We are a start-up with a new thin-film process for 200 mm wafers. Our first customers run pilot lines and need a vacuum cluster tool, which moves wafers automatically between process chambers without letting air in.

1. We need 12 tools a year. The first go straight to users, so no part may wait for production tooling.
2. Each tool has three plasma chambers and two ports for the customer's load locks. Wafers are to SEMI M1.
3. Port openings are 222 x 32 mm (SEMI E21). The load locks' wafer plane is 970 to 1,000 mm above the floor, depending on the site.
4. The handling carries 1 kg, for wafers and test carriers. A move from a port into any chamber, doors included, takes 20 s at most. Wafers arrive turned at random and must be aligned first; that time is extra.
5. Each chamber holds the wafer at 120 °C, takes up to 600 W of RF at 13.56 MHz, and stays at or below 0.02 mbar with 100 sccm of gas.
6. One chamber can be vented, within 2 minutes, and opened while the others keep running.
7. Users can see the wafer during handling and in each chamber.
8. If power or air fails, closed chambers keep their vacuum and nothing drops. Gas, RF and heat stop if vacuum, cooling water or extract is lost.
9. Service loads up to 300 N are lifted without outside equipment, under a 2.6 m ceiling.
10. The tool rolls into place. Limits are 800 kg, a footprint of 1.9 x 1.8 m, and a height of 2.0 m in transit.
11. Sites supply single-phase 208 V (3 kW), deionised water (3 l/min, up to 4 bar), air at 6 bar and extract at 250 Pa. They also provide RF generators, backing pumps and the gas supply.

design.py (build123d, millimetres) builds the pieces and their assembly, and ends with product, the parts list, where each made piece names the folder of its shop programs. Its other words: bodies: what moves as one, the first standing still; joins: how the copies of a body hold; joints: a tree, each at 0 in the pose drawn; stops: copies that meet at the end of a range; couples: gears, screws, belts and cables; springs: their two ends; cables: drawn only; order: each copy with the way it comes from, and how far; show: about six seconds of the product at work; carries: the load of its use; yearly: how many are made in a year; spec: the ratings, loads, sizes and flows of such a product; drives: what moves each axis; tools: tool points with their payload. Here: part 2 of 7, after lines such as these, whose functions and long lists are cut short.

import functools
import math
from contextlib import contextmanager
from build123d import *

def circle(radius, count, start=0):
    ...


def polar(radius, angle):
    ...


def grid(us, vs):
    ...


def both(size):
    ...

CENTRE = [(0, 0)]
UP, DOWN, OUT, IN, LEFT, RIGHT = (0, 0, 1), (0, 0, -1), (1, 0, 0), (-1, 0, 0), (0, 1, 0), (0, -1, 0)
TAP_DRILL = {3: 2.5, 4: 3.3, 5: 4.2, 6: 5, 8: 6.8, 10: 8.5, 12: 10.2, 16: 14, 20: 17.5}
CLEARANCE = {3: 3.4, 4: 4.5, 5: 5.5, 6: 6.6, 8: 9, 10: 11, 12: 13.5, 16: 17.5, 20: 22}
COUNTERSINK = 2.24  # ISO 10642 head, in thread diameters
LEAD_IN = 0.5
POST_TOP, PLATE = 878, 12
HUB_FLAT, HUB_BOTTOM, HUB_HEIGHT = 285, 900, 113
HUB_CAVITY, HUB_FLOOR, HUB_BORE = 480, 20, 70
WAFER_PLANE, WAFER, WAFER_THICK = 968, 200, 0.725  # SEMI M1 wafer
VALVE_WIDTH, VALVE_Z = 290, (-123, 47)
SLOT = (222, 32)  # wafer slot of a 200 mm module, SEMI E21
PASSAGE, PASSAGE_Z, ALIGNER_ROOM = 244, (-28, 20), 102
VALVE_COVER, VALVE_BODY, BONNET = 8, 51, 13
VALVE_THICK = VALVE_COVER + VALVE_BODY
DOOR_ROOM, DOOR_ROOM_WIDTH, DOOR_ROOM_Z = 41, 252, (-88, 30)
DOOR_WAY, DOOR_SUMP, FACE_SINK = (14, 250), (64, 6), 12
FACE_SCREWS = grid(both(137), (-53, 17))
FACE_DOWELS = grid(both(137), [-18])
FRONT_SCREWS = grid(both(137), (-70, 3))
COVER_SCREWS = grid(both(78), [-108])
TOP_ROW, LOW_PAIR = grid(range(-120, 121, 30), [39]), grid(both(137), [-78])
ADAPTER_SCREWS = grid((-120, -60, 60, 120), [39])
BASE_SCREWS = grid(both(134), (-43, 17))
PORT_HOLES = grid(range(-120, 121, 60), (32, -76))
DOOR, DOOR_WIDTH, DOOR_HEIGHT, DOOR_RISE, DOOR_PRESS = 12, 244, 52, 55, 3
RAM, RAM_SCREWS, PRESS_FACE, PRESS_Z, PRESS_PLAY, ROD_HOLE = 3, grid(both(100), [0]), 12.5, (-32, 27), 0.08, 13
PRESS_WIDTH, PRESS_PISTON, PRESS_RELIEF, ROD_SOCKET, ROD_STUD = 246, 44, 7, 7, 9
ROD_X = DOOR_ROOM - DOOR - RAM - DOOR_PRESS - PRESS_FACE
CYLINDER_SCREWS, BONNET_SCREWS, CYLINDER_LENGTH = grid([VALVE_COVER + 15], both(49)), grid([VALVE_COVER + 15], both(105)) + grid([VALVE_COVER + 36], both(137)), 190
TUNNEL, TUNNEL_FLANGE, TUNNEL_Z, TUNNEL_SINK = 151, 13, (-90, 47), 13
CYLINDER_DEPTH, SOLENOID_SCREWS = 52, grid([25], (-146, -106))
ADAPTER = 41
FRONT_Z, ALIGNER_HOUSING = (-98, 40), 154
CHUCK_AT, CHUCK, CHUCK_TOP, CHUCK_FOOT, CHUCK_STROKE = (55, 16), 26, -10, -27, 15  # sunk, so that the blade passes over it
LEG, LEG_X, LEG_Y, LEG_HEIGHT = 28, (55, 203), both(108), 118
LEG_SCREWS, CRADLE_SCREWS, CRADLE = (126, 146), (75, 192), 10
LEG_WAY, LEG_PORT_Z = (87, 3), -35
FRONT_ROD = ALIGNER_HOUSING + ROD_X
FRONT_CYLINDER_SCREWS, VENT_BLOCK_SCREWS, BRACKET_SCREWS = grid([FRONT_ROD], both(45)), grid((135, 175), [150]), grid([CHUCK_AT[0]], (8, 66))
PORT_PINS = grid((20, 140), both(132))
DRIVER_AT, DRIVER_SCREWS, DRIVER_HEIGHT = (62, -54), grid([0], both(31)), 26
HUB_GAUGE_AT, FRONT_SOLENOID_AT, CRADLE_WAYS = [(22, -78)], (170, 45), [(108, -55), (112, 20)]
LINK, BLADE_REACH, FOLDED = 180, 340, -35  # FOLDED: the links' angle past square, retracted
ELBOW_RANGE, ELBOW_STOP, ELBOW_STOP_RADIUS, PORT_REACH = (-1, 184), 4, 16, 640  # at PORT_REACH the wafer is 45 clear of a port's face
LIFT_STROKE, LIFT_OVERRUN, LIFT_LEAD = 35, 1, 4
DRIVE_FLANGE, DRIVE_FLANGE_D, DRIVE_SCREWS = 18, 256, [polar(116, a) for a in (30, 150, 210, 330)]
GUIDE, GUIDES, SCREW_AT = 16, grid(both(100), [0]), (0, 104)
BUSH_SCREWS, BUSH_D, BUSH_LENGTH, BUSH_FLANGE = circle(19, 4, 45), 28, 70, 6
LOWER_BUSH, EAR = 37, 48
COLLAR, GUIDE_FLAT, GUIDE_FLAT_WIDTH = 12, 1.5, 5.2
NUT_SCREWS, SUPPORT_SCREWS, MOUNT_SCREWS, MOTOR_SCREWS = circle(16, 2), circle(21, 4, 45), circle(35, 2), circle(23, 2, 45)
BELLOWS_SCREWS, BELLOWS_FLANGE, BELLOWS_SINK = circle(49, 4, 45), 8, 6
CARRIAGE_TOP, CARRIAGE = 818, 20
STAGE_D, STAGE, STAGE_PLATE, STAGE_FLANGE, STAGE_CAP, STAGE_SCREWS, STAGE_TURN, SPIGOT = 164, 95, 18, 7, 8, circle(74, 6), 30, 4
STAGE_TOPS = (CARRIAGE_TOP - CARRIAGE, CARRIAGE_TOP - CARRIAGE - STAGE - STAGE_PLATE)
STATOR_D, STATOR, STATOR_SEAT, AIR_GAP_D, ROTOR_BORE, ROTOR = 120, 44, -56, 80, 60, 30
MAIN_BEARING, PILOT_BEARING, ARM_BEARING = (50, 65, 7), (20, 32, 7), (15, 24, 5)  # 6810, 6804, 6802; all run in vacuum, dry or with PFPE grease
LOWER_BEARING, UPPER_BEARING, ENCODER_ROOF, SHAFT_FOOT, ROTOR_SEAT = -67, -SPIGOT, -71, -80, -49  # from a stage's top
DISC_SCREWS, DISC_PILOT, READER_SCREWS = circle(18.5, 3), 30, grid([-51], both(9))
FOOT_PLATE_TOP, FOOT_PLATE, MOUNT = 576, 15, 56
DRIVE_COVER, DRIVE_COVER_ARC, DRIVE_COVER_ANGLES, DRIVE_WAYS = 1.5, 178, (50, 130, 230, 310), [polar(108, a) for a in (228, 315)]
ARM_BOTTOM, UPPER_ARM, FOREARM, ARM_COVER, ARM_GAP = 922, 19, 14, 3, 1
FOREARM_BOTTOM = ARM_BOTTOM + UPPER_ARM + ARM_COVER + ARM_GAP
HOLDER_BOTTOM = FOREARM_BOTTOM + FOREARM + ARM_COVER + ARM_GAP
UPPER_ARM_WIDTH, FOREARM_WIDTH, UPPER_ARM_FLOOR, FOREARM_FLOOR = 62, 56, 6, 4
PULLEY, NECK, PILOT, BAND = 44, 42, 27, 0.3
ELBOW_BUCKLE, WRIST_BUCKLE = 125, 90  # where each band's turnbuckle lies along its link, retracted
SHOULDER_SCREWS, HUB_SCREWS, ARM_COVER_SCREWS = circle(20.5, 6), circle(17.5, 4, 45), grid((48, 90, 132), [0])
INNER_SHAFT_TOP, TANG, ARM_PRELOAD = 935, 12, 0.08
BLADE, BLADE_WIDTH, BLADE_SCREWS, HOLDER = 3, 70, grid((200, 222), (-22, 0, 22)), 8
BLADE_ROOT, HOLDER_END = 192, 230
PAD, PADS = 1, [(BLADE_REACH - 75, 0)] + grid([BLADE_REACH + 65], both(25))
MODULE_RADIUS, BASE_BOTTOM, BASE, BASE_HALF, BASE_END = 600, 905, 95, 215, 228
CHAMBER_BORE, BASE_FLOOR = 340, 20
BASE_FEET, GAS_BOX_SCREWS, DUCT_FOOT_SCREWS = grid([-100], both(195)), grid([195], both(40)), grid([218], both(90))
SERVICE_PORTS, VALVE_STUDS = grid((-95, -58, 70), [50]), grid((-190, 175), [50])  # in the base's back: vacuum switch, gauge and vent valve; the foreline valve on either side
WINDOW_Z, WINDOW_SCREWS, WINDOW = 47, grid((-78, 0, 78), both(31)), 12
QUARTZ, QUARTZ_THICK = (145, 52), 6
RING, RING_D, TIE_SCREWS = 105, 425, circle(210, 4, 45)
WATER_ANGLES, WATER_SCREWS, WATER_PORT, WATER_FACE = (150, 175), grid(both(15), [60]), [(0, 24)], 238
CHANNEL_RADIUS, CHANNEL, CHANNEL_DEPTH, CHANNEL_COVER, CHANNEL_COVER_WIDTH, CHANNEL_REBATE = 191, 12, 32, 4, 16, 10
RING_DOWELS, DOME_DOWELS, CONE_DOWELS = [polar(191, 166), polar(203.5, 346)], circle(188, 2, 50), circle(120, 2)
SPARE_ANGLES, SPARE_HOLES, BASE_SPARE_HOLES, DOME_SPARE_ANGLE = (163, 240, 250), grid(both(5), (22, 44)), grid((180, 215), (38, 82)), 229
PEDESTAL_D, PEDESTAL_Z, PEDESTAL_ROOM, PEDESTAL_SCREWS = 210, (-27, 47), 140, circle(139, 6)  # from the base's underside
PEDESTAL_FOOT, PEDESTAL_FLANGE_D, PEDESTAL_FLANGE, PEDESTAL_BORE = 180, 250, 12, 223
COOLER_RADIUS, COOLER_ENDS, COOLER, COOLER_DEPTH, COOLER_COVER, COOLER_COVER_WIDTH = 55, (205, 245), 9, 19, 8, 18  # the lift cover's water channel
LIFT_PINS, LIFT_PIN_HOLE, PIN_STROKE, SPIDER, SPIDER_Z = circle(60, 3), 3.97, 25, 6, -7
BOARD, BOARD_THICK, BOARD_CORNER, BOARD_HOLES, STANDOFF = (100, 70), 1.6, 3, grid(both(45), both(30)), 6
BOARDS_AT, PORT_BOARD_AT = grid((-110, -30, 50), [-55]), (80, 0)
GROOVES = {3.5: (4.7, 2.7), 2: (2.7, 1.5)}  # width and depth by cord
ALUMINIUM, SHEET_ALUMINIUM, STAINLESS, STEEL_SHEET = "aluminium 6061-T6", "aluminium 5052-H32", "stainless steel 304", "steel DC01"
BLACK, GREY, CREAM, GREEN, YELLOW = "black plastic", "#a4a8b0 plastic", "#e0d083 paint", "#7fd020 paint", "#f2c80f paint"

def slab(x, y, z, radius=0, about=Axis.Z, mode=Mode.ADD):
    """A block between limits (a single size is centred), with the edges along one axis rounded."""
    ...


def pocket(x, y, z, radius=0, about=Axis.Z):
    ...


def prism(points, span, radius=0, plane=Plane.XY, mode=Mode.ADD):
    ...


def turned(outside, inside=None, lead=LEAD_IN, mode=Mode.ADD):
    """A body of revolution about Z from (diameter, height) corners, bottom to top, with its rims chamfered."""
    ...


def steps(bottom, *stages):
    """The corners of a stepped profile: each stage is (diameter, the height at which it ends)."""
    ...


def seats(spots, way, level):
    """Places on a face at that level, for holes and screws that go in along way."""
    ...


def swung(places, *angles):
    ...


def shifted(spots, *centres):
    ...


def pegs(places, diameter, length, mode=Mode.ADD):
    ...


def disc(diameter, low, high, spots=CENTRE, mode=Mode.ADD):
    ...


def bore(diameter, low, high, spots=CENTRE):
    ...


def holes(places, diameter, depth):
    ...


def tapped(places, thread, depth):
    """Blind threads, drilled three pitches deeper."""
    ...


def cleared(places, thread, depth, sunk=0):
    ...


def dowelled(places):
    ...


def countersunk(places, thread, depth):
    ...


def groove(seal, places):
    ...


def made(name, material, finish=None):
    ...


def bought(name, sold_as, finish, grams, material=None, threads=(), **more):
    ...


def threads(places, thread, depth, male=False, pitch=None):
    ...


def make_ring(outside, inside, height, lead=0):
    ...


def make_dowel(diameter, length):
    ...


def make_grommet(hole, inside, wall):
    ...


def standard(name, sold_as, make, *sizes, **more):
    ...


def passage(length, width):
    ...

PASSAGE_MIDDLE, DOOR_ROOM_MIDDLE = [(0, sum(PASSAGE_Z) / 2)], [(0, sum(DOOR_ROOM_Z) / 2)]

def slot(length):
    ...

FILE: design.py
def valve_body(heights, face_screws):
    slab((0, VALVE_BODY), VALVE_WIDTH, heights)
    pocket((0, DOOR_ROOM), DOOR_ROOM_WIDTH, (DOOR_ROOM_Z[0] + DOOR_SUMP[1], DOOR_ROOM_Z[1]), 9, Axis.X)
    pocket((0, DOOR_ROOM), DOOR_SUMP[0], DOOR_ROOM_Z, 9, Axis.X)
    slot((0, VALVE_BODY))
    groove("Door room seal", seats(DOOR_ROOM_MIDDLE, OUT, 0))
    cleared(seats(face_screws, IN, VALVE_BODY), 6, VALVE_BODY, FACE_SINK)
    dowelled(seats(FACE_DOWELS, OUT, 0))
    bore(ROD_HOLE, heights[0], DOOR_ROOM_Z[0] + 1, [(ROD_X, 0)])


# To change a door, its two screws are undone from the hub; it then drops out through the bonnet's opening, with the module in place.
@made("Valve body", ALUMINIUM)
def make_valve_body():
    with BuildPart() as body:
        valve_body(VALVE_Z, FACE_SCREWS)
        pocket((DOOR_ROOM - DOOR_WAY[0], DOOR_ROOM), DOOR_WAY[1], (VALVE_Z[0], DOOR_ROOM_Z[0] + 15), 5.5)
        dowelled(seats(FACE_DOWELS, IN, VALVE_BODY))
        tapped(seats(COVER_SCREWS, OUT, 0), 6, 15)
        tapped(seats(TOP_ROW + LOW_PAIR, IN, VALVE_BODY), 6, 14)
        tapped(seats(shifted(CYLINDER_SCREWS + BONNET_SCREWS, (-VALVE_COVER, 0)), UP, VALVE_Z[0]), 6, 15)
    return body.part


ROD_AT = [(VALVE_COVER + ROD_X, 0)]
BONNET_SEALS = seats(ROD_AT, DOWN, 0) + seats(ROD_AT, UP, -BONNET)
DOOR_WAY_SEAT = seats([(VALVE_COVER + DOOR_ROOM - DOOR_WAY[0] / 2, 0)], DOWN, 0)


@made("Bonnet", ALUMINIUM)
def make_bonnet():
    with BuildPart() as plate:
        slab((0, VALVE_THICK), VALVE_WIDTH, (-BONNET, 0))
        bore(ROD_HOLE, -BONNET, 0, ROD_AT)
        groove("Stem seal", BONNET_SEALS)
        groove("Door way seal", DOOR_WAY_SEAT)
        cleared(seats(CYLINDER_SCREWS, UP, -BONNET), 6, BONNET)
        cleared(seats(BONNET_SCREWS, UP, -BONNET), 6, BONNET, 6)
    return plate.part


@made("Door", ALUMINIUM)
def make_door():
    with BuildPart() as door:
        slab((-DOOR, 0), DOOR_WIDTH, DOOR_HEIGHT, 10, Axis.X)
        groove("Slot seal", seats(CENTRE, IN, 0))
        tapped(seats(RAM_SCREWS, OUT, -DOOR), 4, 6.5)
    return door.part


# Disc springs press each door on its seat with 2200 N, against 1000 N of atmosphere; air (2750 N) only draws it back. Without air or power a shut door
# stays sealed, and its friction holds it up; a moving door is braked where it is. The door seats 1 mm before the stroke ends.
# The sealing cylinder's end pads, 12 x 53, back on the lands beside the passage at every height of the stroke. They reach above and below the line of force,
# so that a stop in mid-stroke puts 1.8 MPa on them and no bending on the rod. The lifting cylinder is tightened while the door is sealed, so that this doesn't bend its rod.
PRESS = "flat bellows-sealed clamping cylinder with PEEK slide pads, spring-applied 2200 N, released by air, four pistons of 44, stroke 4, 4.9 bar"
PRESS_FOOT, PISTONS = seats(CENTRE, UP, PRESS_Z[0] + ROD_SOCKET), grid((-69, -23, 23, 69), [0])
ROD_GLAND = PRESS_Z[0] + ROD_SOCKET / 2


@bought("Seal cylinder", PRESS, "aluminium", 740, threads=threads(PRESS_FOOT, 8, ROD_STUD + 1))
def make_seal_cylinder():
    back, low, high = PRESS_PLAY - ROD_X, *PRESS_Z
    with BuildPart() as body:
        slab((back, PRESS_FACE), PRESS_WIDTH, (low + DOOR_SUMP[1], high), 6, Axis.X)
        slab((back, PRESS_FACE), DOOR_SUMP[0] - 4, PRESS_Z, 8, Axis.X)
        pocket((back, back + PRESS_RELIEF), 188, (-12, 17))  # room for a wafer that turns off centre on the aligner
        prism([(back, high - 2), (back + 0.5, high), (back, high)], both(PRESS_WIDTH / 2), plane=Plane.XZ, mode=Mode.SUBTRACT)
        holes(seats(PISTONS, IN, PRESS_FACE - 2), PRESS_PISTON, 5 + DOOR_PRESS)
        holes(seats(PISTONS, IN, PRESS_FACE), 12, 3)
        holes(seats(RAM_SCREWS, IN, PRESS_FACE), 9, PRESS_FACE - back)  # ways for the door's screws
        holes(seats(CENTRE, UP, low), 12, ROD_SOCKET)
        holes(PRESS_FOOT, 8, ROD_STUD + 1)
    return body.part


@bought("Seal ram", PRESS, "stainless steel", 380)
def make_seal_ram():
    face = PRESS_FACE + DOOR_PRESS
    with BuildPart() as ram:
        slab((face, face + RAM), 220, 36, 6, Axis.X)
        pegs(seats(PISTONS, IN, face), 11.9, DOOR_PRESS + 3)
        pegs(seats(PISTONS, IN, PRESS_FACE - 3), PRESS_PISTON - 0.1, 4)
        cleared(seats(RAM_SCREWS, OUT, face), 4, RAM)
    return ram.part


def barrel(top, stroke, piston, rod, reach, spot=CENTRE):
    """The room of an air cylinder whose piston, 10 thick, travels by stroke below top."""
    bore(piston, top - 10 - stroke, top, spot)
    bore(rod, top, reach, spot)


def piston_rod(top, piston, rod, shoulder):
    disc(piston - 0.1, top - 10, top)
    disc(rod - 0.1, top, shoulder)


# The rods are hollow, and bring the air up to the sealing cylinders while a door is open; an O-ring on each tip keeps it from the vacuum.
DOOR_CYLINDER = "bellows-sealed air cylinder with hollow rod and reed switches, bore 32, stroke 55, 4.9 bar"
FRONT_CYLINDER = "compact bellows-sealed air cylinder with hollow rod and reed switches, bore 32, stroke 55, 4.9 bar"
CYLINDER_TOP = VALVE_Z[0] - BONNET
SOLENOID_SEATS = seats(SOLENOID_SCREWS, LEFT, -40)


@bought("Door cylinder", DOOR_CYLINDER, "aluminium", 1500, threads=threads(SOLENOID_SEATS, 4, 12))
def make_door_cylinder():
    with BuildPart() as body:
        slab((0, CYLINDER_DEPTH), 80, (-CYLINDER_LENGTH, 0), 4)
        slab((0, CYLINDER_DEPTH), 114, (-10, 0), 4)
        slab((-2, CYLINDER_DEPTH + 2), 86, (-CYLINDER_LENGTH, 8 - CYLINDER_LENGTH), 4)
        pocket((CYLINDER_DEPTH - 4, VALVE_THICK), (-34, -26), (12 - CYLINDER_LENGTH, -14))
        pocket((CYLINDER_DEPTH - 6, VALVE_THICK), (-8, 8), (-60, -16), 8, Axis.X)
        barrel(-60, DOOR_RISE, 32, 12, 0, ROD_AT)
        cleared(seats(CYLINDER_SCREWS, UP, -10), 6, 10)
        holes(SOLENOID_SEATS, 4, 12)
    return body.part


@bought("Door solenoid", "twin solenoid valve, 5/2 and 3/2, 24 V 2 W, with speed controls", BLACK, 150)
def make_door_solenoid():
    with BuildPart() as valve:
        slab((4, 46), (-72, -40), (-160, -92), 3)
        pegs(seats(grid([-56], (-150, -104)), OUT, -14), 12, 18)
        disc(20, -92, -56, [(20, -56)])
        cleared(seats(SOLENOID_SCREWS, LEFT, -72), 4, 32)
    return valve.part


def door_rod(top):
    with BuildPart() as rod:
        piston_rod(top, 32, 12, PRESS_Z[0] + ROD_SOCKET)
        pegs(PRESS_FOOT, 8, ROD_STUD)
        turned(*[steps(ROD_GLAND - GROOVES[2][0] / 2, (d, ROD_GLAND + GROOVES[2][0] / 2)) for d in (13, 9)], lead=0, mode=Mode.SUBTRACT)
        bore(3, top, PRESS_Z[0] + ROD_SOCKET + ROD_STUD)
    return rod.part


@bought("Door rod", DOOR_CYLINDER, "stainless steel", 220, threads=threads(PRESS_FOOT, 8, ROD_STUD, True))
def make_door_rod():
    return door_rod(CYLINDER_TOP - 60)


@made("Port tunnel", ALUMINIUM)
def make_port_tunnel():
    with BuildPart() as tunnel:
        slab((0, TUNNEL), VALVE_WIDTH, TUNNEL_Z)
        pocket((TUNNEL_FLANGE, TUNNEL - TUNNEL_FLANGE), VALVE_WIDTH, (28, TUNNEL_Z[1]))
        pocket((TUNNEL_FLANGE + 5, TUNNEL - TUNNEL_FLANGE - 5), 250, (TUNNEL_Z[0], -32), 12)
        slot((0, TUNNEL))
        groove("Slot seal", seats(CENTRE, OUT, 0))
        cleared(seats(TOP_ROW, IN, TUNNEL_FLANGE), 6, TUNNEL_FLANGE)
        dowelled(seats(FACE_DOWELS, OUT, 0))
        cleared(seats(LOW_PAIR, IN, TUNNEL), 6, TUNNEL, TUNNEL_SINK)
        holes(seats(TOP_ROW[::2], IN, TUNNEL), 6, TUNNEL_FLANGE)
        tapped(seats(PORT_HOLES[1::2], IN, TUNNEL), 6, 10)
    return tunnel.part


@made("Module adapter", ALUMINIUM)
def make_module_adapter():
    with BuildPart() as plate:
        slab((0, ADAPTER), VALVE_WIDTH, TUNNEL_Z)
        slot((0, ADAPTER))
        groove("Slot seal", seats(CENTRE, OUT, 0) + seats(CENTRE, IN, ADAPTER))
        cleared(seats(ADAPTER_SCREWS + LOW_PAIR, IN, ADAPTER), 6, ADAPTER, 7)
        cleared(seats(BASE_SCREWS, OUT, 0), 6, ADAPTER, 7)
        dowelled(seats(FACE_DOWELS, OUT, 0) + seats(FACE_DOWELS, IN, ADAPTER))
    return plate.part


EDGE_SENSOR_AT = shifted([polar(WAFER / 2, -45)], CHUCK_AT)
PORT_BOARD_HOLES = [(PORT_BOARD_AT[0] - v, PORT_BOARD_AT[1] + u) for u, v in BOARD_HOLES]


@made("Aligner housing", ALUMINIUM)
def make_aligner_housing():
    with BuildPart() as housing:
        slab((0, ALIGNER_HOUSING), VALVE_WIDTH, FRONT_Z)
        passage((0, ALIGNER_ROOM), PASSAGE)
        passage((ALIGNER_ROOM, ALIGNER_HOUSING), SLOT[0])  # leaves a land on each side for the sealing cylinder
        for side in ((-VALVE_WIDTH / 2, -130), (130, VALVE_WIDTH / 2)):
            pocket((TUNNEL_FLANGE, ALIGNER_HOUSING - 25), side, (-68, 30), 6.5, Axis.Y)
        cleared(seats(FACE_SCREWS, OUT, 0), 6, TUNNEL_FLANGE)
        holes(seats(FACE_SCREWS, IN, ALIGNER_HOUSING), 9, 25)  # ways for the driver
        tapped(seats(FRONT_SCREWS, IN, ALIGNER_HOUSING), 6, 14)
        dowelled(seats(FACE_DOWELS, OUT, 0) + seats(FACE_DOWELS, IN, ALIGNER_HOUSING))
        bore(13, FRONT_Z[0], PASSAGE_Z[0], [CHUCK_AT])
        tapped(seats([CHUCK_AT], UP, FRONT_Z[0]), 20, 16)
        tapped(seats(EDGE_SENSOR_AT + HUB_GAUGE_AT, UP, FRONT_Z[0]), 12, 14)
        bore(TAP_DRILL[12], FRONT_Z[0], PASSAGE_Z[0], EDGE_SENSOR_AT + HUB_GAUGE_AT)
        bore(12, FRONT_Z[0], PASSAGE_Z[0] + 6, shifted([LEG_WAY], *grid([0], LEG_Y)))  # the hub is pumped and vented through the legs
        tapped(seats(grid(LEG_SCREWS, LEG_Y), UP, FRONT_Z[0]), 6, 14)
        tapped(seats(PORT_BOARD_HOLES, DOWN, FRONT_Z[1]), 3, 7)
        tapped(seats(PORT_PINS, DOWN, FRONT_Z[1]), 4, 5)
    return housing.part


@made("Front valve body", ALUMINIUM)
def make_front_valve_body():
    with BuildPart() as body:
        valve_body(FRONT_Z, FRONT_SCREWS)
        tapped(seats(shifted(FRONT_CYLINDER_SCREWS, (-ALIGNER_HOUSING, 0)), UP, FRONT_Z[0]), 6, 10)
        pocket((VALVE_BODY - 7, VALVE_BODY), 46, (FRONT_Z[0] - 8, FRONT_Z[0] + 31), 5, Axis.X)
        tapped(seats([spot for spot in PORT_HOLES if spot != (0, -76)], IN, VALVE_BODY), 4, 4)
    return body.part


@bought("Port pin", "spacer post M4 x 30", "nickel", 10, threads=threads(seats(CENTRE, DOWN, 0), 4, 4, True))
def make_port_pin():
    with BuildPart() as pin:
        turned(steps(-4, (4, 0), (8, 30)))
    return pin.part


LEG_PORT = seats([(LEG_WAY[0], LEG_PORT_Z)], LEFT, -LEG / 2)


@made("Cradle leg", ALUMINIUM)
def make_cradle_leg():
    with BuildPart() as leg:
        slab(LEG_X, LEG, (-LEG_HEIGHT, 0))
        pocket((112, LEG_X[1] - 22), LEG, (14 - LEG_HEIGHT, -14), 6.5, Axis.Y)
        cleared(seats(grid(LEG_SCREWS, [0]), UP, -14), 6, 14)
        bore(CLEARANCE[6], -LEG_HEIGHT, 14 - LEG_HEIGHT, grid(LEG_SCREWS, [0]))  # ways for the driver
        tapped(seats(grid(CRADLE_SCREWS, [0]), UP, -LEG_HEIGHT), 6, 14)
        tapped(LEG_PORT, 16, 18)
        tapped(seats(grid(both(8), [-29]), IN, LEG_X[1]), 4, 8)
        bore(12, LEG_PORT_Z, 0, [LEG_WAY])
        groove("Stem seal", seats([LEG_WAY], DOWN, 0))
    return leg.part


FRONT_SOLENOID = Pos(*FRONT_SOLENOID_AT, -CRADLE) * Rot(90, 0, 0) * Pos(-25, 40, 126)  # under the cradle's plate


@made("Cradle plate", ALUMINIUM)
def make_cradle_plate():
    with BuildPart() as plate:
        slab((30, LEG_X[1] + 2), (-123, 180), (-CRADLE, 0), 3)
        bore(CLEARANCE[6], -CRADLE, 0, grid(CRADLE_SCREWS, LEG_Y) + VENT_BLOCK_SCREWS + BRACKET_SCREWS)
        bore(4, -CRADLE, 0, shifted(DRIVER_SCREWS, DRIVER_AT))
        holes([FRONT_SOLENOID * seat for seat in SOLENOID_SEATS], 4, CRADLE)
        bore(24, -CRADLE, 0, CRADLE_WAYS)  # ways for leads and air tubes
    return plate.part


FRONT_FLANGE, FRONT_ROD_SEAL = 8, seats([(FRONT_ROD, 0)], DOWN, 0)


@bought("Front cylinder", FRONT_CYLINDER, "aluminium", 700)
def make_front_cylinder():  # hangs on the valve body alone, by a screw on each side of its seal
    with BuildPart() as body:
        slab((FRONT_ROD - 22, LEG_X[1]), 70, (2 - LEG_HEIGHT, -12), 2)
        slab((FRONT_ROD - 24, LEG_X[1] + 2), 76, (18 - LEG_HEIGHT, 22 - LEG_HEIGHT), 2)
        disc(34, -12, 0, [(FRONT_ROD, 0)])
        slab((FRONT_ROD - 14, FRONT_ROD + 14), 106, (-FRONT_FLANGE, 0), 4)
        pocket((FRONT_ROD - 20, ALIGNER_HOUSING), 106, (-0.5, 0))
        barrel(-25, DOOR_RISE, 32, 12, 0, [(FRONT_ROD, 0)])
        groove("Stem seal", FRONT_ROD_SEAL)
        bore(CLEARANCE[6], -FRONT_FLANGE, 0, FRONT_CYLINDER_SCREWS)
        pegs(seats(grid(both(29), (-37, -44, -51)), IN, LEG_X[1] + 1.5), 4.5, 1.5)  # screw heads
    return body.part


@bought("Front rod", FRONT_CYLINDER, "stainless steel", 150, threads=threads(PRESS_FOOT, 8, ROD_STUD, True))
def make_front_rod():
    return door_rod(FRONT_Z[0] - 25)


ALIGNER_DRIVE = "dual-motion stepper motor 57 mm, 0.4 N m, with lead screw lift 60 N over 15 mm, encoders and rotary-linear vacuum feedthrough"
SPINDLE_TOP, QUILL_Z = CHUCK_FOOT - FRONT_Z[0], (-72, -46)


@bought("Aligner seal", ALIGNER_DRIVE, "brass", 250, threads=threads(seats(CENTRE, UP, 0), 20, 12, True))
def make_aligner_seal():
    with BuildPart() as housing:
        turned(steps(-26, (46, 0), (20, 12)), steps(-26, (12, 12)))
    return housing.part


@bought("Aligner motor", ALIGNER_DRIVE, "#59636f paint", 450)
def make_aligner_motor():
    with BuildPart() as motor:
        turned(steps(-76, (57, -26)))
        bore(50, QUILL_Z[0], QUILL_Z[1] + CHUCK_STROKE)
        bore(12, QUILL_Z[1], -26)
    return motor.part


@bought("Aligner quill", ALIGNER_DRIVE, "stainless steel", 280)
def make_aligner_quill():
    low, high = QUILL_Z
    with BuildPart() as quill:
        turned(steps(low, (49.9, high), (11.94, 10)), lead=0)
        bore(32, low + 2, high - 2)
        bore(8, high - 2, 10)
    return quill.part


@bought("Aligner spindle", ALIGNER_DRIVE, "stainless steel", 150, threads=threads(seats(CENTRE, UP, SPINDLE_TOP), 6, 7, True))
def make_aligner_spindle():
    with BuildPart() as spindle:
        turned(steps(QUILL_Z[0] + 2.1, (31.9, QUILL_Z[1] - 2.1), (7.94, SPINDLE_TOP), (6, SPINDLE_TOP + 7)))
    return spindle.part


CHUCK_FACE = seats(CENTRE, DOWN, CHUCK_TOP - CHUCK_FOOT - 0.5)


@made("Aligner chuck", ALUMINIUM)
def make_aligner_chuck():  # the wafer lies on an FKM ring in its face
    with BuildPart() as chuck:
        turned(steps(0, (14, 10), (CHUCK, CHUCK_FACE[0].position.Z)), lead=0.3)
        groove("Chuck ring", CHUCK_FACE)
        tapped(seats(CENTRE, UP, 0), 6, 9)
    return chuck.part


@bought("Stepper driver", "two-axis closed-loop stepper driver 24 V, 2.8 A a phase, with CAN, encoder inputs and a 0 to 10 V input", "aluminium", 140)
def make_stepper_driver():
    with BuildPart() as driver:
        slab(56, 72, (0, 4), 3)
        slab(56, 52, (4, DRIVER_HEIGHT))
        bore(CLEARANCE[4], 0, 4, DRIVER_SCREWS)
    return driver.part


@made("Motor rest", ALUMINIUM)
def make_motor_rest():
    height = LEG_HEIGHT - 76
    with BuildPart() as rest:
        prism([(-4, 0), (76, 0), (76, 18), (88, height - 8), (88, height), (-4, height)], (CHUCK_AT[0] - 15, CHUCK_AT[0] + 15), 5, Plane.YZ)
        tapped(seats(BRACKET_SCREWS, UP, 0), 6, 14)
    return rest.part


VENT_BLOCK_X, VENT_WAY = (120, 195), [(150, 38)]
VENT_PORT, VENT_OUTLET = seats(VENT_WAY, IN, VENT_BLOCK_X[1]), seats(VENT_WAY, OUT, VENT_BLOCK_X[0])


@made("Vent block", ALUMINIUM)
def make_vent_block():
    with BuildPart() as block:
        slab(VENT_BLOCK_X, (124, 179), (0, 104), 2)
        tapped(seats(VENT_BLOCK_SCREWS, UP, 0), 6, 14)
        tapped(VENT_PORT, 12, 14)
        holes(VENT_OUTLET, 8, 10)
        holes(VENT_OUTLET, TAP_DRILL[8], VENT_BLOCK_X[1] - VENT_BLOCK_X[0])
    return block.part


VENT_VALVE = "venting needle valve M12 with filtered air inlet and knob"


@bought("Vent valve", VENT_VALVE, "brass", 120, threads=threads(seats(CENTRE, DOWN, 0), 12, 12, True))
def make_vent_valve():
    with BuildPart() as valve:
        turned(steps(-12, (12, 0), (42, 5), (18, 16)))
    return valve.part


@bought("Vent knob", VENT_VALVE, BLACK, 15)
def make_vent_knob():
    with BuildPart() as knob:
        turned(steps(16, (28, 34), (18, 46)), lead=2)
        bore(8, 40, 46)
    return knob.part


ROUGHING_VALVE = "angle roughing valve KF 16 with M16 stub and 24 V actuator"


@bought("Roughing valve", ROUGHING_VALVE, "aluminium", 500, threads=threads(seats(CENTRE, DOWN, 0), 16, 16, True))
def make_roughing_valve():
    with BuildPart() as valve:
        turned(steps(-16, (16, 0), (42, 96)))
        slab(58, 58, (96, 121), 4)
    return valve.part


@bought("Roughing switch", ROUGHING_VALVE, "#c4c6c4 paint", 120)
def make_roughing_switch():
    with BuildPart() as switch:
        slab(44, (22, 42), (121, 225), 3)
    return switch.part


@bought("Roughing actuator", ROUGHING_VALVE, BLACK, 400)
def make_roughing_actuator():
    with BuildPart() as actuator:
        turned(steps(121, (44, 290), (30, 322)), lead=2)
    return actuator.part


# ======== Wafer robot: lift, two stacked direct drives, band-driven arm

FLANGE_UNDER = HUB_BOTTOM - DRIVE_FLANGE
GUIDE_SOCKET = 5
GUIDE_LENGTH = FLANGE_UNDER - FOOT_PLATE_TOP + 2 * GUIDE_SOCKET
SPIGOT_D = STATOR_D - 0.1


def rim_seats(height, angles=DRIVE_COVER_ANGLES, out=0):
    return swung(seats([(0, height)], IN, DRIVE_FLANGE_D / 2 + out), *angles)


@made("Drive flange", ALUMINIUM)
def make_drive_flange():
    with BuildPart() as flange:
        turned(steps(-DRIVE_FLANGE, (DRIVE_FLANGE_D, 0), (HUB_BORE - 0.1, 6)), steps(-DRIVE_FLANGE, (56, 6)))
        groove("Drive seal", seats(CENTRE, DOWN, 0))
        groove("Bellows seal", seats(CENTRE, UP, -DRIVE_FLANGE))
        cleared(seats(DRIVE_SCREWS, UP, -DRIVE_FLANGE), 6, DRIVE_FLANGE)
        holes(seats(GUIDES, UP, -DRIVE_FLANGE), GUIDE, GUIDE_SOCKET)
        cleared(seats(GUIDES, DOWN, 0), 8, DRIVE_FLANGE, 8.5)
        cleared(seats(BELLOWS_SCREWS, DOWN, 0), 5, DRIVE_FLANGE, BELLOWS_SINK)
        tapped(rim_seats(-DRIVE_FLANGE / 2), 4, 10)
    return flange.part


def bearing_pocket(top):
    return steps(UPPER_BEARING, (MAIN_BEARING[1], UPPER_BEARING + MAIN_BEARING[2] + 2), (58, top))


@made("Carriage", ALUMINIUM)
def make_carriage():
    with BuildPart() as plate:
        turned(steps(-SPIGOT, (SPIGOT_D, 0), (DRIVE_FLANGE_D - 6, CARRIAGE)), bearing_pocket(CARRIAGE))
        groove("Bellows seal", seats(CENTRE, DOWN, CARRIAGE))
        bore(BUSH_D, 0, CARRIAGE, GUIDES)
        bore(22, 0, CARRIAGE, [SCREW_AT])
        bore(9, 0, CARRIAGE, DRIVE_SCREWS)  # ways for the driver
        tapped(seats(shifted(BUSH_SCREWS, *GUIDES) + shifted(NUT_SCREWS, SCREW_AT), DOWN, CARRIAGE), 4, 10)
        tapped(seats(BELLOWS_SCREWS, DOWN, CARRIAGE), 5, 10)
        tapped(seats(STAGE_SCREWS, UP, 0), 5, 10)
    return plate.part


SOCKET_SEAT, SIGNAL_TURN = seats([(0, -78)], LEFT, -67), -60
SIGNAL_SEAT = swung(SOCKET_SEAT, SIGNAL_TURN)


@made("Motor housing", ALUMINIUM)
def make_motor_housing():
    with BuildPart() as housing:
        turned(steps(-STAGE, (STAGE_D, STAGE_FLANGE - STAGE), (136, -STAGE_FLANGE), (STAGE_D, 0)),
               steps(-STAGE, (STATOR_D, ENCODER_ROOF), (60, LOWER_BEARING), (MAIN_BEARING[1], LOWER_BEARING + MAIN_BEARING[2]), (90, STATOR_SEAT), (STATOR_D, 0)))
        groove("Stage seal", seats(CENTRE, DOWN, 0) + seats(CENTRE, UP, -STAGE))
        cleared(seats(STAGE_SCREWS, DOWN, 0) + seats(STAGE_SCREWS, UP, -STAGE), 5, STAGE_FLANGE)
        tapped(seats(READER_SCREWS, UP, ENCODER_ROOF), 4, 8)
        bore(7, ENCODER_ROOF, STATOR_SEAT, [(0, -52)])  # the stator's leads
        holes(SOCKET_SEAT + SIGNAL_SEAT, 12, 12)
        holes([place * Pos(0, 0, 1) for place in SOCKET_SEAT + SIGNAL_SEAT], 18, 1)  # spot faces for the sockets' seals
    return housing.part


@made("Stage plate", ALUMINIUM)
def make_stage_plate():
    """Its ears carry a second bushing on each guide, 105 below the first: the screw's tilting moment, 135 N m at most, is 640 N across each."""
    with BuildPart() as plate:
        turned(steps(0, (DRIVE_FLANGE_D - 12, STAGE_PLATE)), steps(0, (STAGE_D - 8, STAGE_PLATE)), lead=0)
        slab(DRIVE_FLANGE_D, EAR, (0, STAGE_PLATE), mode=Mode.INTERSECT)
        turned(steps(0, (STAGE_D, STAGE_PLATE)), steps(0, (AIR_GAP_D, STAGE_PLATE)), lead=0)
        fillet([edge for edge in plate.edges().filter_by(Axis.Z) if abs(abs(edge.center().Y) - EAR / 2) < 1e-6 and abs(edge.center().X) < STAGE_D / 2], 12)
        turned(steps(-SPIGOT, (SPIGOT_D, STAGE_PLATE + SPIGOT)), bearing_pocket(STAGE_PLATE + SPIGOT))
        bore(BUSH_D, 0, STAGE_PLATE, GUIDES)
        cleared(seats(STAGE_SCREWS, UP, 0), 5, STAGE_PLATE, STAGE_PLATE - STAGE_CAP)
        tapped(swung(seats(STAGE_SCREWS, UP, 0), STAGE_TURN), 5, 11)
    return plate.part


@made("Stage cap", ALUMINIUM)
def make_stage_cap():
    with BuildPart() as cap:
        turned(steps(-STAGE_CAP, (STAGE_D, 0), (SPIGOT_D, SPIGOT)))
        bore(CLEARANCE[5], -STAGE_CAP, 0, STAGE_SCREWS)
    return cap.part


def motor_shaft(*upper):
    journal, _, width = MAIN_BEARING
    return steps(SHAFT_FOOT - 2, (DISC_PILOT - 0.01, SHAFT_FOOT), (journal, LOWER_BEARING + width), (54, ROTOR_SEAT - 5), (66, ROTOR_SEAT), (ROTOR_BORE - 0.05, ROTOR_SEAT + ROTOR), (54, UPPER_BEARING), (journal, UPPER_BEARING + width + 1), *upper)

PILOT_SEAT = ARM_BOTTOM - PILOT_BEARING[2]
OUTER_SHAFT_D = 49.9


@made("Outer shaft", STAINLESS)
def make_outer_shaft():
    top = ARM_BOTTOM + 1 - STAGE_TOPS[0]
    with BuildPart() as shaft:
        turned(motor_shaft() + steps(UPPER_BEARING + MAIN_BEARING[2] + 3, (OUTER_SHAFT_D, top)), steps(SHAFT_FOOT - 2, (25, PILOT_SEAT - STAGE_TOPS[0]), (PILOT_BEARING[1], top)))
        tapped(seats(SHOULDER_SCREWS, DOWN, top), 4, 11)
        tapped(seats(DISC_SCREWS, UP, SHAFT_FOOT), 3, 6)
    return shaft.part


@made("Inner shaft", STAINLESS)
def make_inner_shaft():
    top = INNER_SHAFT_TOP - STAGE_TOPS[1]
    with BuildPart() as shaft:
        turned(motor_shaft((23, PILOT_SEAT - STAGE_TOPS[1]), (PILOT_BEARING[0] + 0.01, top)))  # k5
        for side in ((-12, 0.1 - TANG / 2), (TANG / 2 - 0.1, 12)):
            pocket(24, side, (top - 6, top))
        tapped(seats(CENTRE, DOWN, top), 5, 13)
        tapped(seats(DISC_SCREWS, UP, SHAFT_FOOT), 3, 6)
    return shaft.part


TORQUE_MOTOR = "frameless torque motor 120 x 44, 48 V, 6 N m rated, 18 N m peak, potted for vacuum"


@bought("Stator", TORQUE_MOTOR, "copper", 1500)
def make_stator():
    with BuildPart() as stator:
        turned(steps(0, (STATOR_D - 0.05, STATOR - 7), (STATOR_D - 8, STATOR)), steps(0, (AIR_GAP_D + 6, 7), (AIR_GAP_D + 1.2, STATOR - 7), (AIR_GAP_D + 6, STATOR)))
    return stator.part


standard("Rotor", TORQUE_MOTOR, make_ring, AIR_GAP_D, ROTOR_BORE, ROTOR, LEAD_IN, finish="nickel", grams=480)
standard("Preload spring", "wave spring washer 65 x 60, free height 3.5", make_ring, MAIN_BEARING[1] - 0.4, 60.4, 2, 0.3, finish="steel", grams=4, material="stainless spring steel 301")
ENCODER = "absolute optical encoder, 90 mm disc, 22 bit, for vacuum"


@bought("Encoder disc", ENCODER, "chrome", 70)
def make_encoder_disc():
    with BuildPart() as scale:
        disc(90, -2, 0)
        bore(DISC_PILOT, -2, 0)
        bore(CLEARANCE[3], -2, 0, DISC_SCREWS)
    return scale.part


@bought("Encoder head", ENCODER, BLACK, 15)
def make_encoder_head():
    with BuildPart() as head:
        slab((-56, -34), 28, (-8, 0), 3)
        bore(CLEARANCE[4], -8, 0, READER_SCREWS)
    return head.part


@bought("Signal socket", "hermetic socket M12 with O-ring, A-coded, 12 pins, 30 V 1.5 A", "nickel", 30, threads=threads(seats(CENTRE, DOWN, 0), 12, 8, True))
@bought("Hermetic socket", "hermetic power socket M12 with O-ring, L-coded, 4 pins, 63 V 16 A", "nickel", 30, threads=threads(seats(CENTRE, DOWN, 0), 12, 8, True))
def make_hermetic_socket():
    with BuildPart() as socket:
        turned(steps(-8, (12, 0), (17, 5), (14, 20)))
    return socket.part


BELLOWS = "edge-welded bellows 60 x 80 with flanges, 11 to 50 long"
BELLOWS_LENGTH = FLANGE_UNDER - CARRIAGE_TOP - 2 * BELLOWS_FLANGE


def bellows_flange(hole):
    with BuildPart() as flange:
        disc(110, 0, BELLOWS_FLANGE)
        bore(60, 0, BELLOWS_FLANGE)
        bore(hole, 0, BELLOWS_FLANGE, BELLOWS_SCREWS)
    return flange.part


standard("Bellows flange", BELLOWS, bellows_flange, CLEARANCE[5], finish="stainless steel", grams=410)
standard("Bellows top flange", BELLOWS, bellows_flange, 5, finish="stainless steel", grams=410, threads=threads(seats(BELLOWS_SCREWS, DOWN, BELLOWS_FLANGE), 5, BELLOWS_FLANGE))


@bought("Bellows", BELLOWS, "stainless steel", 90, flexible=True)
def make_bellows():
    folds = 16
    with BuildPart() as bellows:
        turned([(80 - 16 * (k % 2), k * BELLOWS_LENGTH / folds) for k in range(folds + 1)], [(77 - 16 * (k % 2), k * BELLOWS_LENGTH / folds) for k in range(folds + 1)], lead=0)
    return bellows.part


GUIDE_ENDS = seats(CENTRE, UP, 0) + seats(CENTRE, DOWN, GUIDE_LENGTH)
GUIDE_FOOT = FOOT_PLATE_TOP - GUIDE_SOCKET
COLLAR_LEVELS = CARRIAGE_TOP + BUSH_FLANGE + LIFT_STROKE, CARRIAGE_TOP + BUSH_FLANGE - BUSH_LENGTH - COLLAR - LIFT_OVERRUN


@bought("Guide shaft", "hardened and ground shaft 16 h6, both ends tapped M8, with two set screw flats", "chrome", 550, threads=threads(GUIDE_ENDS, 8, 22))
def make_guide_shaft():  # each stop collar's screw stands between the shoulders of a flat, where no bushing runs
    with BuildPart() as shaft:
        turned(steps(0, (GUIDE - 0.03, GUIDE_LENGTH)))
        holes(GUIDE_ENDS, 8, 22)
        for level in COLLAR_LEVELS:
            middle = level + COLLAR / 2 - GUIDE_FOOT
            pocket(GUIDE, (GUIDE / 2 - GUIDE_FLAT, GUIDE), (middle - GUIDE_FLAT_WIDTH / 2, middle + GUIDE_FLAT_WIDTH / 2))
    return shaft.part


@bought("Guide bushing", "flanged linear ball bushing LMF16LUU", "steel", 190)
def make_guide_bushing():
    with BuildPart() as bushing:
        turned(steps(BUSH_FLANGE - BUSH_LENGTH, (BUSH_D - 0.02, 0), (48, BUSH_FLANGE)), steps(BUSH_FLANGE - BUSH_LENGTH, (GUIDE, BUSH_FLANGE)))
        bore(CLEARANCE[4], 0, BUSH_FLANGE, BUSH_SCREWS)
    return bushing.part


standard("Lower bushing", "linear ball bushing LM16UU", make_ring, BUSH_D - 0.03, GUIDE, LOWER_BUSH, LEAD_IN, finish="steel", grams=70)
COLLAR_SCREW = seats([(0, COLLAR / 2)], IN, 15)


@made("Stop collar", ALUMINIUM)
def make_stop_collar():  # a buffer behind the drive's own limits
    with BuildPart() as collar:
        turned(steps(0, (30, COLLAR)), steps(0, (GUIDE, COLLAR)))
        holes(COLLAR_SCREW, 5, 10)
    return collar.part


@made("Foot plate", ALUMINIUM)
def make_foot_plate():
    with BuildPart() as plate:
        disc(DRIVE_FLANGE_D, -FOOT_PLATE, 0)
        holes(seats(GUIDES, DOWN, 0), GUIDE, GUIDE_SOCKET)
        bore(CLEARANCE[8], -FOOT_PLATE, 0, GUIDES)
        bore(34, -FOOT_PLATE, 0, [SCREW_AT])
        tapped(seats(shifted(SUPPORT_SCREWS, SCREW_AT), UP, -FOOT_PLATE), 4, 9)
        bore(5, -FOOT_PLATE, 0, shifted(MOUNT_SCREWS, SCREW_AT))
        bore(22, -FOOT_PLATE, 0, DRIVE_WAYS)
        bore(9, -FOOT_PLATE, 0, DRIVE_SCREWS)  # ways for the driver
        tapped(rim_seats(-FOOT_PLATE / 2), 4, 10)
    return plate.part


standard("Drive grommet", "split grommet for a 22 mm hole, grips a 6 mm cable", make_grommet, 22, 6, FOOT_PLATE, finish="black rubber", material="rubber", grams=8)
DRIVE_COVER_Z = (FOOT_PLATE_TOP - FOOT_PLATE + 1, HUB_BOTTOM - 1)
DRIVE_COVER_ROWS = (FOOT_PLATE_TOP - FOOT_PLATE / 2 - DRIVE_COVER_Z[0], HUB_BOTTOM - DRIVE_FLANGE / 2 - DRIVE_COVER_Z[0])
DRIVE_COVER_GAP = (180 - DRIVE_COVER_ARC) / 2


@made("Drive cover", SHEET_ALUMINIUM, "aluminium")
def make_drive_cover():
    """One of two halves that keep fingers from the lift, and come off sideways."""
    with BuildPart() as cover:
        with BuildSketch(Plane.XZ):
            with Locations((DRIVE_FLANGE_D / 2, 0)):
                Rectangle(DRIVE_COVER, DRIVE_COVER_Z[1] - DRIVE_COVER_Z[0], align=Align.MIN)
        revolve(axis=Axis.Z, revolution_arc=DRIVE_COVER_ARC)
        for height, vents in zip(DRIVE_COVER_ROWS, (25, -30)):
            cleared(rim_seats(height, [angle - DRIVE_COVER_GAP for angle in DRIVE_COVER_ANGLES[:2]], DRIVE_COVER), 4, 3)
            holes(rim_seats(height + vents, range(14, 170, 15), DRIVE_COVER), 7, 3)
    return cover.part


BALL_SCREW, SUPPORT, SERVO = "ball screw 12 x 4 with flanged nut", "fixed support unit FK10 with lock nut", "AC servo motor 100 W 48 V, 0.32 N m, with absolute encoder and brake 0.32 N m"


@bought("Ball screw", BALL_SCREW, "steel", 290)
def make_ball_screw():
    with BuildPart() as screw:
        turned(steps(-48, (8, -33), (10, 3), (11.94, CARRIAGE_TOP + LIFT_STROKE + 20 - FOOT_PLATE_TOP)))
    return screw.part


@bought("Ball nut", BALL_SCREW, "steel", 130)
def make_ball_nut():
    with BuildPart() as nut:
        turned(steps(-27, (21.96, 0), (40, 8)), steps(-27, (12, 8)))
        bore(CLEARANCE[4], 0, 8, NUT_SCREWS)
    return nut.part


@bought("Support housing", SUPPORT, "blackened steel", 170)
def make_support_housing():
    with BuildPart() as housing:
        turned(steps(-FOOT_PLATE - 7, (51, -FOOT_PLATE), (33.96, 0)), steps(-FOOT_PLATE - 7, (16, 0)))
        bore(CLEARANCE[4], -FOOT_PLATE - 7, -FOOT_PLATE, SUPPORT_SCREWS)
    return housing.part


@bought("Support sleeve", SUPPORT, "steel", 40)
def make_support_sleeve():
    with BuildPart() as sleeve:
        turned(steps(-30, (20, -FOOT_PLATE - 7.05), (15.94, 0.05), (20, 3)), steps(-30, (10, 3)), lead=0)
    return sleeve.part


standard("Coupling", "clamp coupling 8 x 8, 20 x 26", make_ring, 20, 8, 26, finish="aluminium", grams=18)


@made("Motor mount", ALUMINIUM)
def make_motor_mount():
    with BuildPart() as mount:
        turned(steps(-MOUNT, (60, -8), (84, 0)), steps(-MOUNT, (30, 8 - MOUNT), (52, 0)))
        bore(CLEARANCE[5], -8, 0, MOUNT_SCREWS)
        bore(4, -MOUNT, 8 - MOUNT, MOTOR_SCREWS)
        holes(seats([(0, -33)], RIGHT, 30), 18, 8)  # way to the coupling's screws
    return mount.part


@bought("Lift motor", SERVO, "#24408e paint", 620)
def make_lift_motor():
    with BuildPart() as motor:
        slab(42, 42, (-115, 0), 3)
        disc(29.96, 0, 2.5)
        for x, y in circle(26, 2, 45):
            pocket((x - 6.5, x + 6.5), (y - 6.5, y + 6.5), (-115, -5), 3)
        bore(CLEARANCE[4], -5, 0, MOTOR_SCREWS)
        bore(22, -60, -10)
        bore(8.05, -10, 2.5)
    return motor.part


@bought("Lift motor shaft", SERVO, "steel", 110)
def make_lift_motor_shaft():
    with BuildPart() as shaft:
        turned(steps(-59.95, (21.9, -10.05), (8, 21)), lead=0)
    return shaft.part


def link_outline(width, heights):
    slab((-width / 2, LINK + width / 2), width, heights, width / 2)


def link(width, height, floor, wall, island):
    """A hollow link: the band runs round an island that stiffens it against twisting and takes the cover's screws, and the next joint's bearings stand on a boss."""
    link_outline(width, (0, height))
    pocket((wall - width / 2, LINK + width / 2 - wall), width - 2 * wall, (floor, height), width / 2 - wall)
    slab((28, LINK - 28), island, (floor, height), island / 2)
    disc(17.8, floor, floor + 1, [(LINK, 0)])
    bore(ARM_BEARING[0], 0, floor + 1, [(LINK, 0)])
    bore(25, 0, POST_HEAD, [(LINK, 0)])
    tapped(seats(ARM_COVER_SCREWS, DOWN, height), 3, 7)


POST_HEAD = 1.5


@made("Upper arm", ALUMINIUM)
def make_upper_arm():
    with BuildPart() as arm:
        link(UPPER_ARM_WIDTH, UPPER_ARM, UPPER_ARM_FLOOR, 5, 34)
        bore(LIFT_PIN_HOLE, 0, UPPER_ARM_FLOOR, [(LINK - ELBOW_STOP_RADIUS, 0)])
        bore(50, 0, 1)
        bore(29, 0, UPPER_ARM_FLOOR)
        countersunk(seats(SHOULDER_SCREWS, DOWN, UPPER_ARM_FLOOR), 4, UPPER_ARM_FLOOR)
    return arm.part


@made("Forearm", ALUMINIUM)
def make_forearm():
    with BuildPart() as arm:
        link(FOREARM_WIDTH, FOREARM, FOREARM_FLOOR, 4, 23)
        bore(PILOT, 0, FOREARM_FLOOR)
        countersunk(seats(HUB_SCREWS, DOWN, FOREARM_FLOOR), 3, FOREARM_FLOOR)
    return arm.part


def link_cover(width):
    """Forked round the pulley's neck, so that it slides off with the next link in place."""
    fork = NECK + 1.5
    with BuildPart() as cover:
        link_outline(width, (0, ARM_COVER))
        pocket((LINK - fork / 2, LINK + width), fork, (0, ARM_COVER), fork / 2)
        pocket((LINK + 10, LINK + width), width, (0, ARM_COVER))
        countersunk(seats(ARM_COVER_SCREWS, DOWN, ARM_COVER), 3, ARM_COVER)
    return cover.part


@made("Upper arm cover", SHEET_ALUMINIUM, "aluminium")
def make_upper_arm_cover():
    return link_cover(UPPER_ARM_WIDTH)


@made("Forearm cover", SHEET_ALUMINIUM, "aluminium")
def make_forearm_cover():
    return link_cover(FOREARM_WIDTH)


ELBOW_SEAT, WRIST_SEAT = ARM_BOTTOM + UPPER_ARM_FLOOR + 1, FOREARM_BOTTOM + FOREARM_FLOOR + 1
ELBOW_SPAN, WRIST_SPAN = FOREARM_BOTTOM + 2 - ELBOW_SEAT, HOLDER_BOTTOM - 1 - WRIST_SEAT  # over both bearings
SHOULDER_PULLEY, FIXED_PULLEY, WRIST_CAP = (-5.5, 5), 11, 4
ELBOW_BAND, WRIST_BAND, ELBOW_BAND_Z, WRIST_BAND_Z = 8, 6, ELBOW_SEAT + 2, WRIST_SEAT + 1.5


def anchors(diameter, low, width, turn=0):
    """Seats for the pins on the ends of a band's two strips, one above the other."""
    holes(swung(seats([(0, low + width / 4)], IN, diameter / 2) + seats([(0, low + 3 * width / 4)], OUT, -diameter / 2), turn), 1.5, 2.5)


@made("Shoulder pulley", ALUMINIUM)
def make_shoulder_pulley():
    with BuildPart() as pulley:
        turned(steps(SHOULDER_PULLEY[0], (PULLEY, SHOULDER_PULLEY[1])))
        pocket(28, TANG, (SHOULDER_PULLEY[0], 0), 4.5)
        countersunk(seats(CENTRE, DOWN, SHOULDER_PULLEY[1]), 5, SHOULDER_PULLEY[1])
        anchors(PULLEY, ELBOW_BAND_Z - INNER_SHAFT_TOP, ELBOW_BAND)
    return pulley.part


def joint_post(length):
    with BuildPart() as pin:
        turned(steps(0, (24, POST_HEAD), (ARM_BEARING[0], length)), lead=0.3)
        tapped(seats(CENTRE, DOWN, length), 5, 12)
    return pin.part


@made("Elbow post", STAINLESS)
def make_elbow_post():
    return joint_post(ELBOW_SEAT + ELBOW_SPAN + 5.5 - ARM_BOTTOM)


@made("Wrist post", STAINLESS)
def make_wrist_post():
    return joint_post(WRIST_SEAT + WRIST_SPAN - 0.5 - FOREARM_BOTTOM)


def joint_pulley(rim, face, span, *band):
    _, seat, width = ARM_BEARING
    with BuildPart() as pulley:
        turned(steps(0.5, (PULLEY, rim), (NECK, face), (PILOT - 0.05, face + 2)), steps(0.5, (seat, width), (21.5, span - width), (seat, face + 2)), lead=0.3)
        tapped(seats(HUB_SCREWS, DOWN, face), 3, 8)
        anchors(PULLEY, *band)
    return pulley.part


@made("Elbow pulley", ALUMINIUM)
def make_elbow_pulley():
    """The track in its underside meets a pin in the upper arm before the arm meets the hub or a valve."""
    play = 0.4
    spare = math.degrees(play / 2 / ELBOW_STOP_RADIUS)
    with BuildPart() as pulley:
        add(joint_pulley(11, FOREARM_BOTTOM - ELBOW_SEAT, ELBOW_SPAN, ELBOW_BAND_Z - ELBOW_SEAT, ELBOW_BAND, 180 - 2 * FOLDED))
        with BuildSketch():
            with BuildLine(mode=Mode.PRIVATE) as track:
                CenterArc((0, 0), ELBOW_STOP_RADIUS, spare - 2 * FOLDED - ELBOW_RANGE[1], ELBOW_RANGE[1] - ELBOW_RANGE[0] - 2 * spare)
            SlotArc(track.wire(), ELBOW_STOP + play)
        extrude(amount=3.5, mode=Mode.SUBTRACT)
    return pulley.part


standard("Elbow stop", f"ISO2338 {ELBOW_STOP}x10", make_dowel, ELBOW_STOP, 10)


@made("Wrist pulley", ALUMINIUM)
def make_wrist_pulley():
    return joint_pulley(8, HOLDER_BOTTOM - WRIST_SEAT, WRIST_SPAN, WRIST_BAND_Z - WRIST_SEAT, WRIST_BAND)


def bearing_spacer(span):
    """Matched to its pair: lapped shorter than its pulley's shoulder by the pair's measured end play and 0.01 more, so that the post's screw preloads it back to back. Drawn for the mean play."""
    length = span - 2 * ARM_BEARING[2] - ARM_PRELOAD
    with BuildPart() as spacer:
        turned(steps(0, (17.8, length)), steps(0, (15.2, length)), lead=0)
    return spacer.part


@made("Elbow spacer", STAINLESS)
def make_elbow_spacer():
    return bearing_spacer(ELBOW_SPAN)


@made("Wrist spacer", STAINLESS)
def make_wrist_spacer():
    return bearing_spacer(WRIST_SPAN)


@made("Fixed pulley", STAINLESS)
def make_fixed_pulley():  # clamped on the elbow post by its screw, so that the blade can be set radial
    with BuildPart() as pulley:
        turned(steps(0, (17.8, 3), (PULLEY / 2, FIXED_PULLEY)), steps(0, (ARM_BEARING[0] + 0.05, 6), (CLEARANCE[5], FIXED_PULLEY)), lead=0.2)
        countersunk(seats(CENTRE, DOWN, FIXED_PULLEY), 5, 4)
        anchors(PULLEY / 2, WRIST_BAND_Z - ELBOW_SEAT - ELBOW_SPAN, WRIST_BAND)
    return pulley.part


@made("Wrist cap", STAINLESS)
def make_wrist_cap():
    with BuildPart() as cap:
        turned(steps(0, (17.8, WRIST_CAP)), lead=0.2)
        countersunk(seats(CENTRE, DOWN, WRIST_CAP), 5, WRIST_CAP)
    return cap.part


def make_band(near, far, width, buckle):
    """An endless band round pulleys of these diameters, one link apart."""
    lean = math.degrees(math.asin((far - near) / 2 / LINK))
    with BuildPart() as band:
        for more, mode in ((BAND, Mode.ADD), (0, Mode.SUBTRACT)):
            (x0, y0), (x1, y1) = polar(near / 2 + more, 90 + lean), polar(far / 2 + more, 90 + lean)
            with BuildSketch():
                with BuildLine():
                    ThreePointArc((x0, y0), (-near / 2 - more, 0), (x0, -y0))
                    Line((x0, -y0), (LINK + x1, -y1))
                    ThreePointArc((LINK + x1, -y1), (LINK + far / 2 + more, 0), (LINK + x1, y1))
                    Line((LINK + x1, y1), (x0, y0))
                make_face()
            extrude(amount=width, mode=mode)
        with BuildSketch():  # the tensioner, a turnbuckle in one run
            with Locations(Pos(x0, y0) * Rot(0, 0, lean) * Pos(buckle, BAND / 2)):
                Rectangle(20, 3, align=(Align.CENTER, Align.MAX))
        extrude(amount=width)
    return band.part


# Each band is two strips, one above the other, 0.1 thick at the elbow and 0.05 at the wrist. Each strip winds on both pulleys and is pinned to them; they are drawn as one endless band
# Retracted, the pins of the shoulder, elbow and fixed pulleys lie on their link's centre line: from stop to stop every strip keeps 82 to 274 degrees of wrap.
# The elbow's turnbuckle then runs 71 toward the shoulder, and stays 26 clear of both pulleys; the wrist's runs 35 toward the wrist.
for joint_name, *sizes in (("Elbow", PULLEY, PULLEY, ELBOW_BAND, ELBOW_BUCKLE), ("Wrist", PULLEY / 2, PULLEY, WRIST_BAND, WRIST_BUCKLE)):
    band_set = f"drive band set {sizes[2]} wide for {LINK} centres, 301 high yield, with anchor pins and tensioner"
    standard(f"{joint_name} band", band_set, make_band, *sizes, finish="stainless steel", material="stainless spring steel 301", grams=8, flexible=True)
BLADE_TOP = WAFER_PLANE - PAD
BLADE_SEAT = BLADE_TOP - HOLDER_BOTTOM


@made("Blade holder", ALUMINIUM)
def make_blade_holder():  # reaches to 10 short of the wafer, so that the thin blade is short: 1 kg sags the front pads by under 2
    with BuildPart() as holder:
        prism([(-26, -26), (20, -26), (38, -33), (HOLDER_END, -33), (HOLDER_END, 33), (38, 33), (20, 26), (-26, 26)], (0, HOLDER), 9)
        pocket((BLADE_ROOT - 1, HOLDER_END), BLADE_WIDTH, (0, BLADE_SEAT))
        bore(PILOT, 0, HOLDER)
        countersunk(seats(HUB_SCREWS, DOWN, HOLDER), 3, HOLDER)
        bore(3, 0, HOLDER, BLADE_SCREWS)
    return holder.part


@made("Blade", SHEET_ALUMINIUM, "#d8d4c8 anodised aluminium")
def make_blade():
    tip = BLADE_REACH + 85
    with BuildPart() as blade:
        prism([(BLADE_ROOT, -BLADE_WIDTH / 2), (tip - 14, -BLADE_WIDTH / 2), (tip, -22), (tip, 22), (tip - 14, BLADE_WIDTH / 2), (BLADE_ROOT, BLADE_WIDTH / 2)], (-BLADE, 0), 4)
        pocket((BLADE_REACH - 18, tip + 20), CHUCK + 6, (-BLADE, 0), CHUCK / 2 + 3)
        countersunk(seats(BLADE_SCREWS + PADS, UP, -BLADE), 3, BLADE)
    return blade.part


@bought("Wafer pad", "snap-in FKM wafer pad 7 mm", "black rubber", 0.1, "rubber FKM")
def make_wafer_pad():
    waist = (COUNTERSINK * 3 - CLEARANCE[3]) / 2 - BLADE
    with BuildPart() as pad:
        turned([(3, waist - 1.4), (CLEARANCE[3] + 1.2, waist - 0.6), (CLEARANCE[3], waist), (CLEARANCE[3], 0), (7, 0), (6, PAD)], lead=0)
    return pad.part


@bought("Wafer", "silicon wafer 200 mm, SEMI M1", "#5a6a8c chrome", 53, prop=True)
def make_wafer():
    with BuildPart() as wafer:
        disc(WAFER, 0, WAFER_THICK)
    return wafer.part


# ======== Process modules: X points away from the hub

SLOT_Z = WAFER_PLANE - BASE_BOTTOM
WINDOW_SEATS = swung(seats([(0, WINDOW_Z)], RIGHT, BASE_HALF), 0, 180)
SERVICE_SEATS = seats(SERVICE_PORTS, IN, BASE_END)


@made("Module base", ALUMINIUM)
def make_module_base():
    with BuildPart() as base:
        prism([(-BASE_HALF, -VALVE_WIDTH / 2), (-113, -BASE_HALF), (BASE_END, -BASE_HALF), (BASE_END, BASE_HALF), (-113, BASE_HALF), (-BASE_HALF, VALVE_WIDTH / 2)], (0, BASE), 6)
        bore(CHAMBER_BORE, BASE_FLOOR, BASE)
        bore(PEDESTAL_BORE, 0, BASE_FLOOR)
        pocket((-BASE_HALF, 0), SLOT[0], (SLOT_Z - SLOT[1] / 2, SLOT_Z + SLOT[1] / 2), SLOT[1] / 2, Axis.X)
        pocket(126, 2 * BASE_HALF, (WINDOW_Z - 17, WINDOW_Z + 17), 17, Axis.Y)
        groove("Chamber seal", seats(CENTRE, DOWN, BASE))
        dowelled(seats(RING_DOWELS, DOWN, BASE) + seats(shifted(FACE_DOWELS, (0, SLOT_Z)), OUT, -BASE_HALF))
        groove("Pedestal seal", seats(CENTRE, UP, 0))
        groove("Window seal", WINDOW_SEATS)
        tapped(swung(seats(shifted(WINDOW_SCREWS, (0, WINDOW_Z)), RIGHT, BASE_HALF), 0, 180), 5, 10)
        tapped(seats(shifted(BASE_SCREWS, (0, SLOT_Z)), OUT, -BASE_HALF), 6, 14)
        tapped(seats(TIE_SCREWS, DOWN, BASE), 10, 18)
        tapped(seats(DUCT_FOOT_SCREWS, DOWN, BASE), 6, 15)
        tapped(seats(GAS_BOX_SCREWS + PEDESTAL_SCREWS, UP, 0), 6, 13)
        tapped(seats(BASE_FEET, UP, 0), 10, 21)
        tapped(seats(BASE_SPARE_HOLES, LEFT, -BASE_HALF), 4, 8)
        tapped(SERVICE_SEATS + seats(VALVE_STUDS, IN, BASE_END), 12, 15)
        holes(SERVICE_SEATS, TAP_DRILL[12], 100)  # into the chamber
    return base.part


@made("Module shim", STAINLESS)
def make_module_shim():  # faced to the height measured on the welded frame
    with BuildPart() as shim:
        turned(steps(0, (26, BASE_BOTTOM - POST_TOP - PLATE)), steps(0, (12, BASE_BOTTOM - POST_TOP - PLATE)))
    return shim.part


# The quartz pane is the vacuum wall and faces the plasma; the acrylic outside it only clamps it, and stops its ultraviolet light.
@bought("Quartz pane", "fused quartz window 145 x 52 x 6 with RF screen mesh", "black glass", 92, "glass")
def make_quartz_pane():
    with BuildPart() as pane:
        slab(*QUARTZ, (0, QUARTZ_THICK), QUARTZ[1] / 2)
    return pane.part


@made("Module window", "acrylic", "#4a4656 clear")
def make_module_window():
    with BuildPart() as pane:
        slab(176, 78, (0, WINDOW), 6)
        pocket(QUARTZ[0] + 1, QUARTZ[1] + 1, (0, QUARTZ_THICK), (QUARTZ[1] + 1) / 2)
        bore(CLEARANCE[5], 0, WINDOW, WINDOW_SCREWS)
    return pane.part


RING_COURSE, COOLER_COURSE = (CHANNEL_RADIUS, WATER_ANGLES[0] + 3, WATER_ANGLES[1] - 3), (COOLER_RADIUS, *COOLER_ENDS)


def water_course(course, width, height, mode):
    """The long way round at a radius, from the angle of one water port to that of the other."""
    radius, end, start = course
    with BuildSketch() as sketch:
        with BuildLine(mode=Mode.PRIVATE) as line:
            CenterArc((0, 0), radius, start, 360 + end - start)
        SlotArc(line.wire(), width)
    extrude(sketch.sketch, height, dir=UP, mode=mode)


# The cooling channel is welded shut, outside the chamber's seal: no seal has water on one side and vacuum on the other, and the ring lifts off full.
@made("Channel cover", ALUMINIUM)
def make_channel_cover():
    with BuildPart() as cover:
        water_course(RING_COURSE, CHANNEL_COVER_WIDTH - 0.5, CHANNEL_COVER, Mode.ADD)
    return cover.part
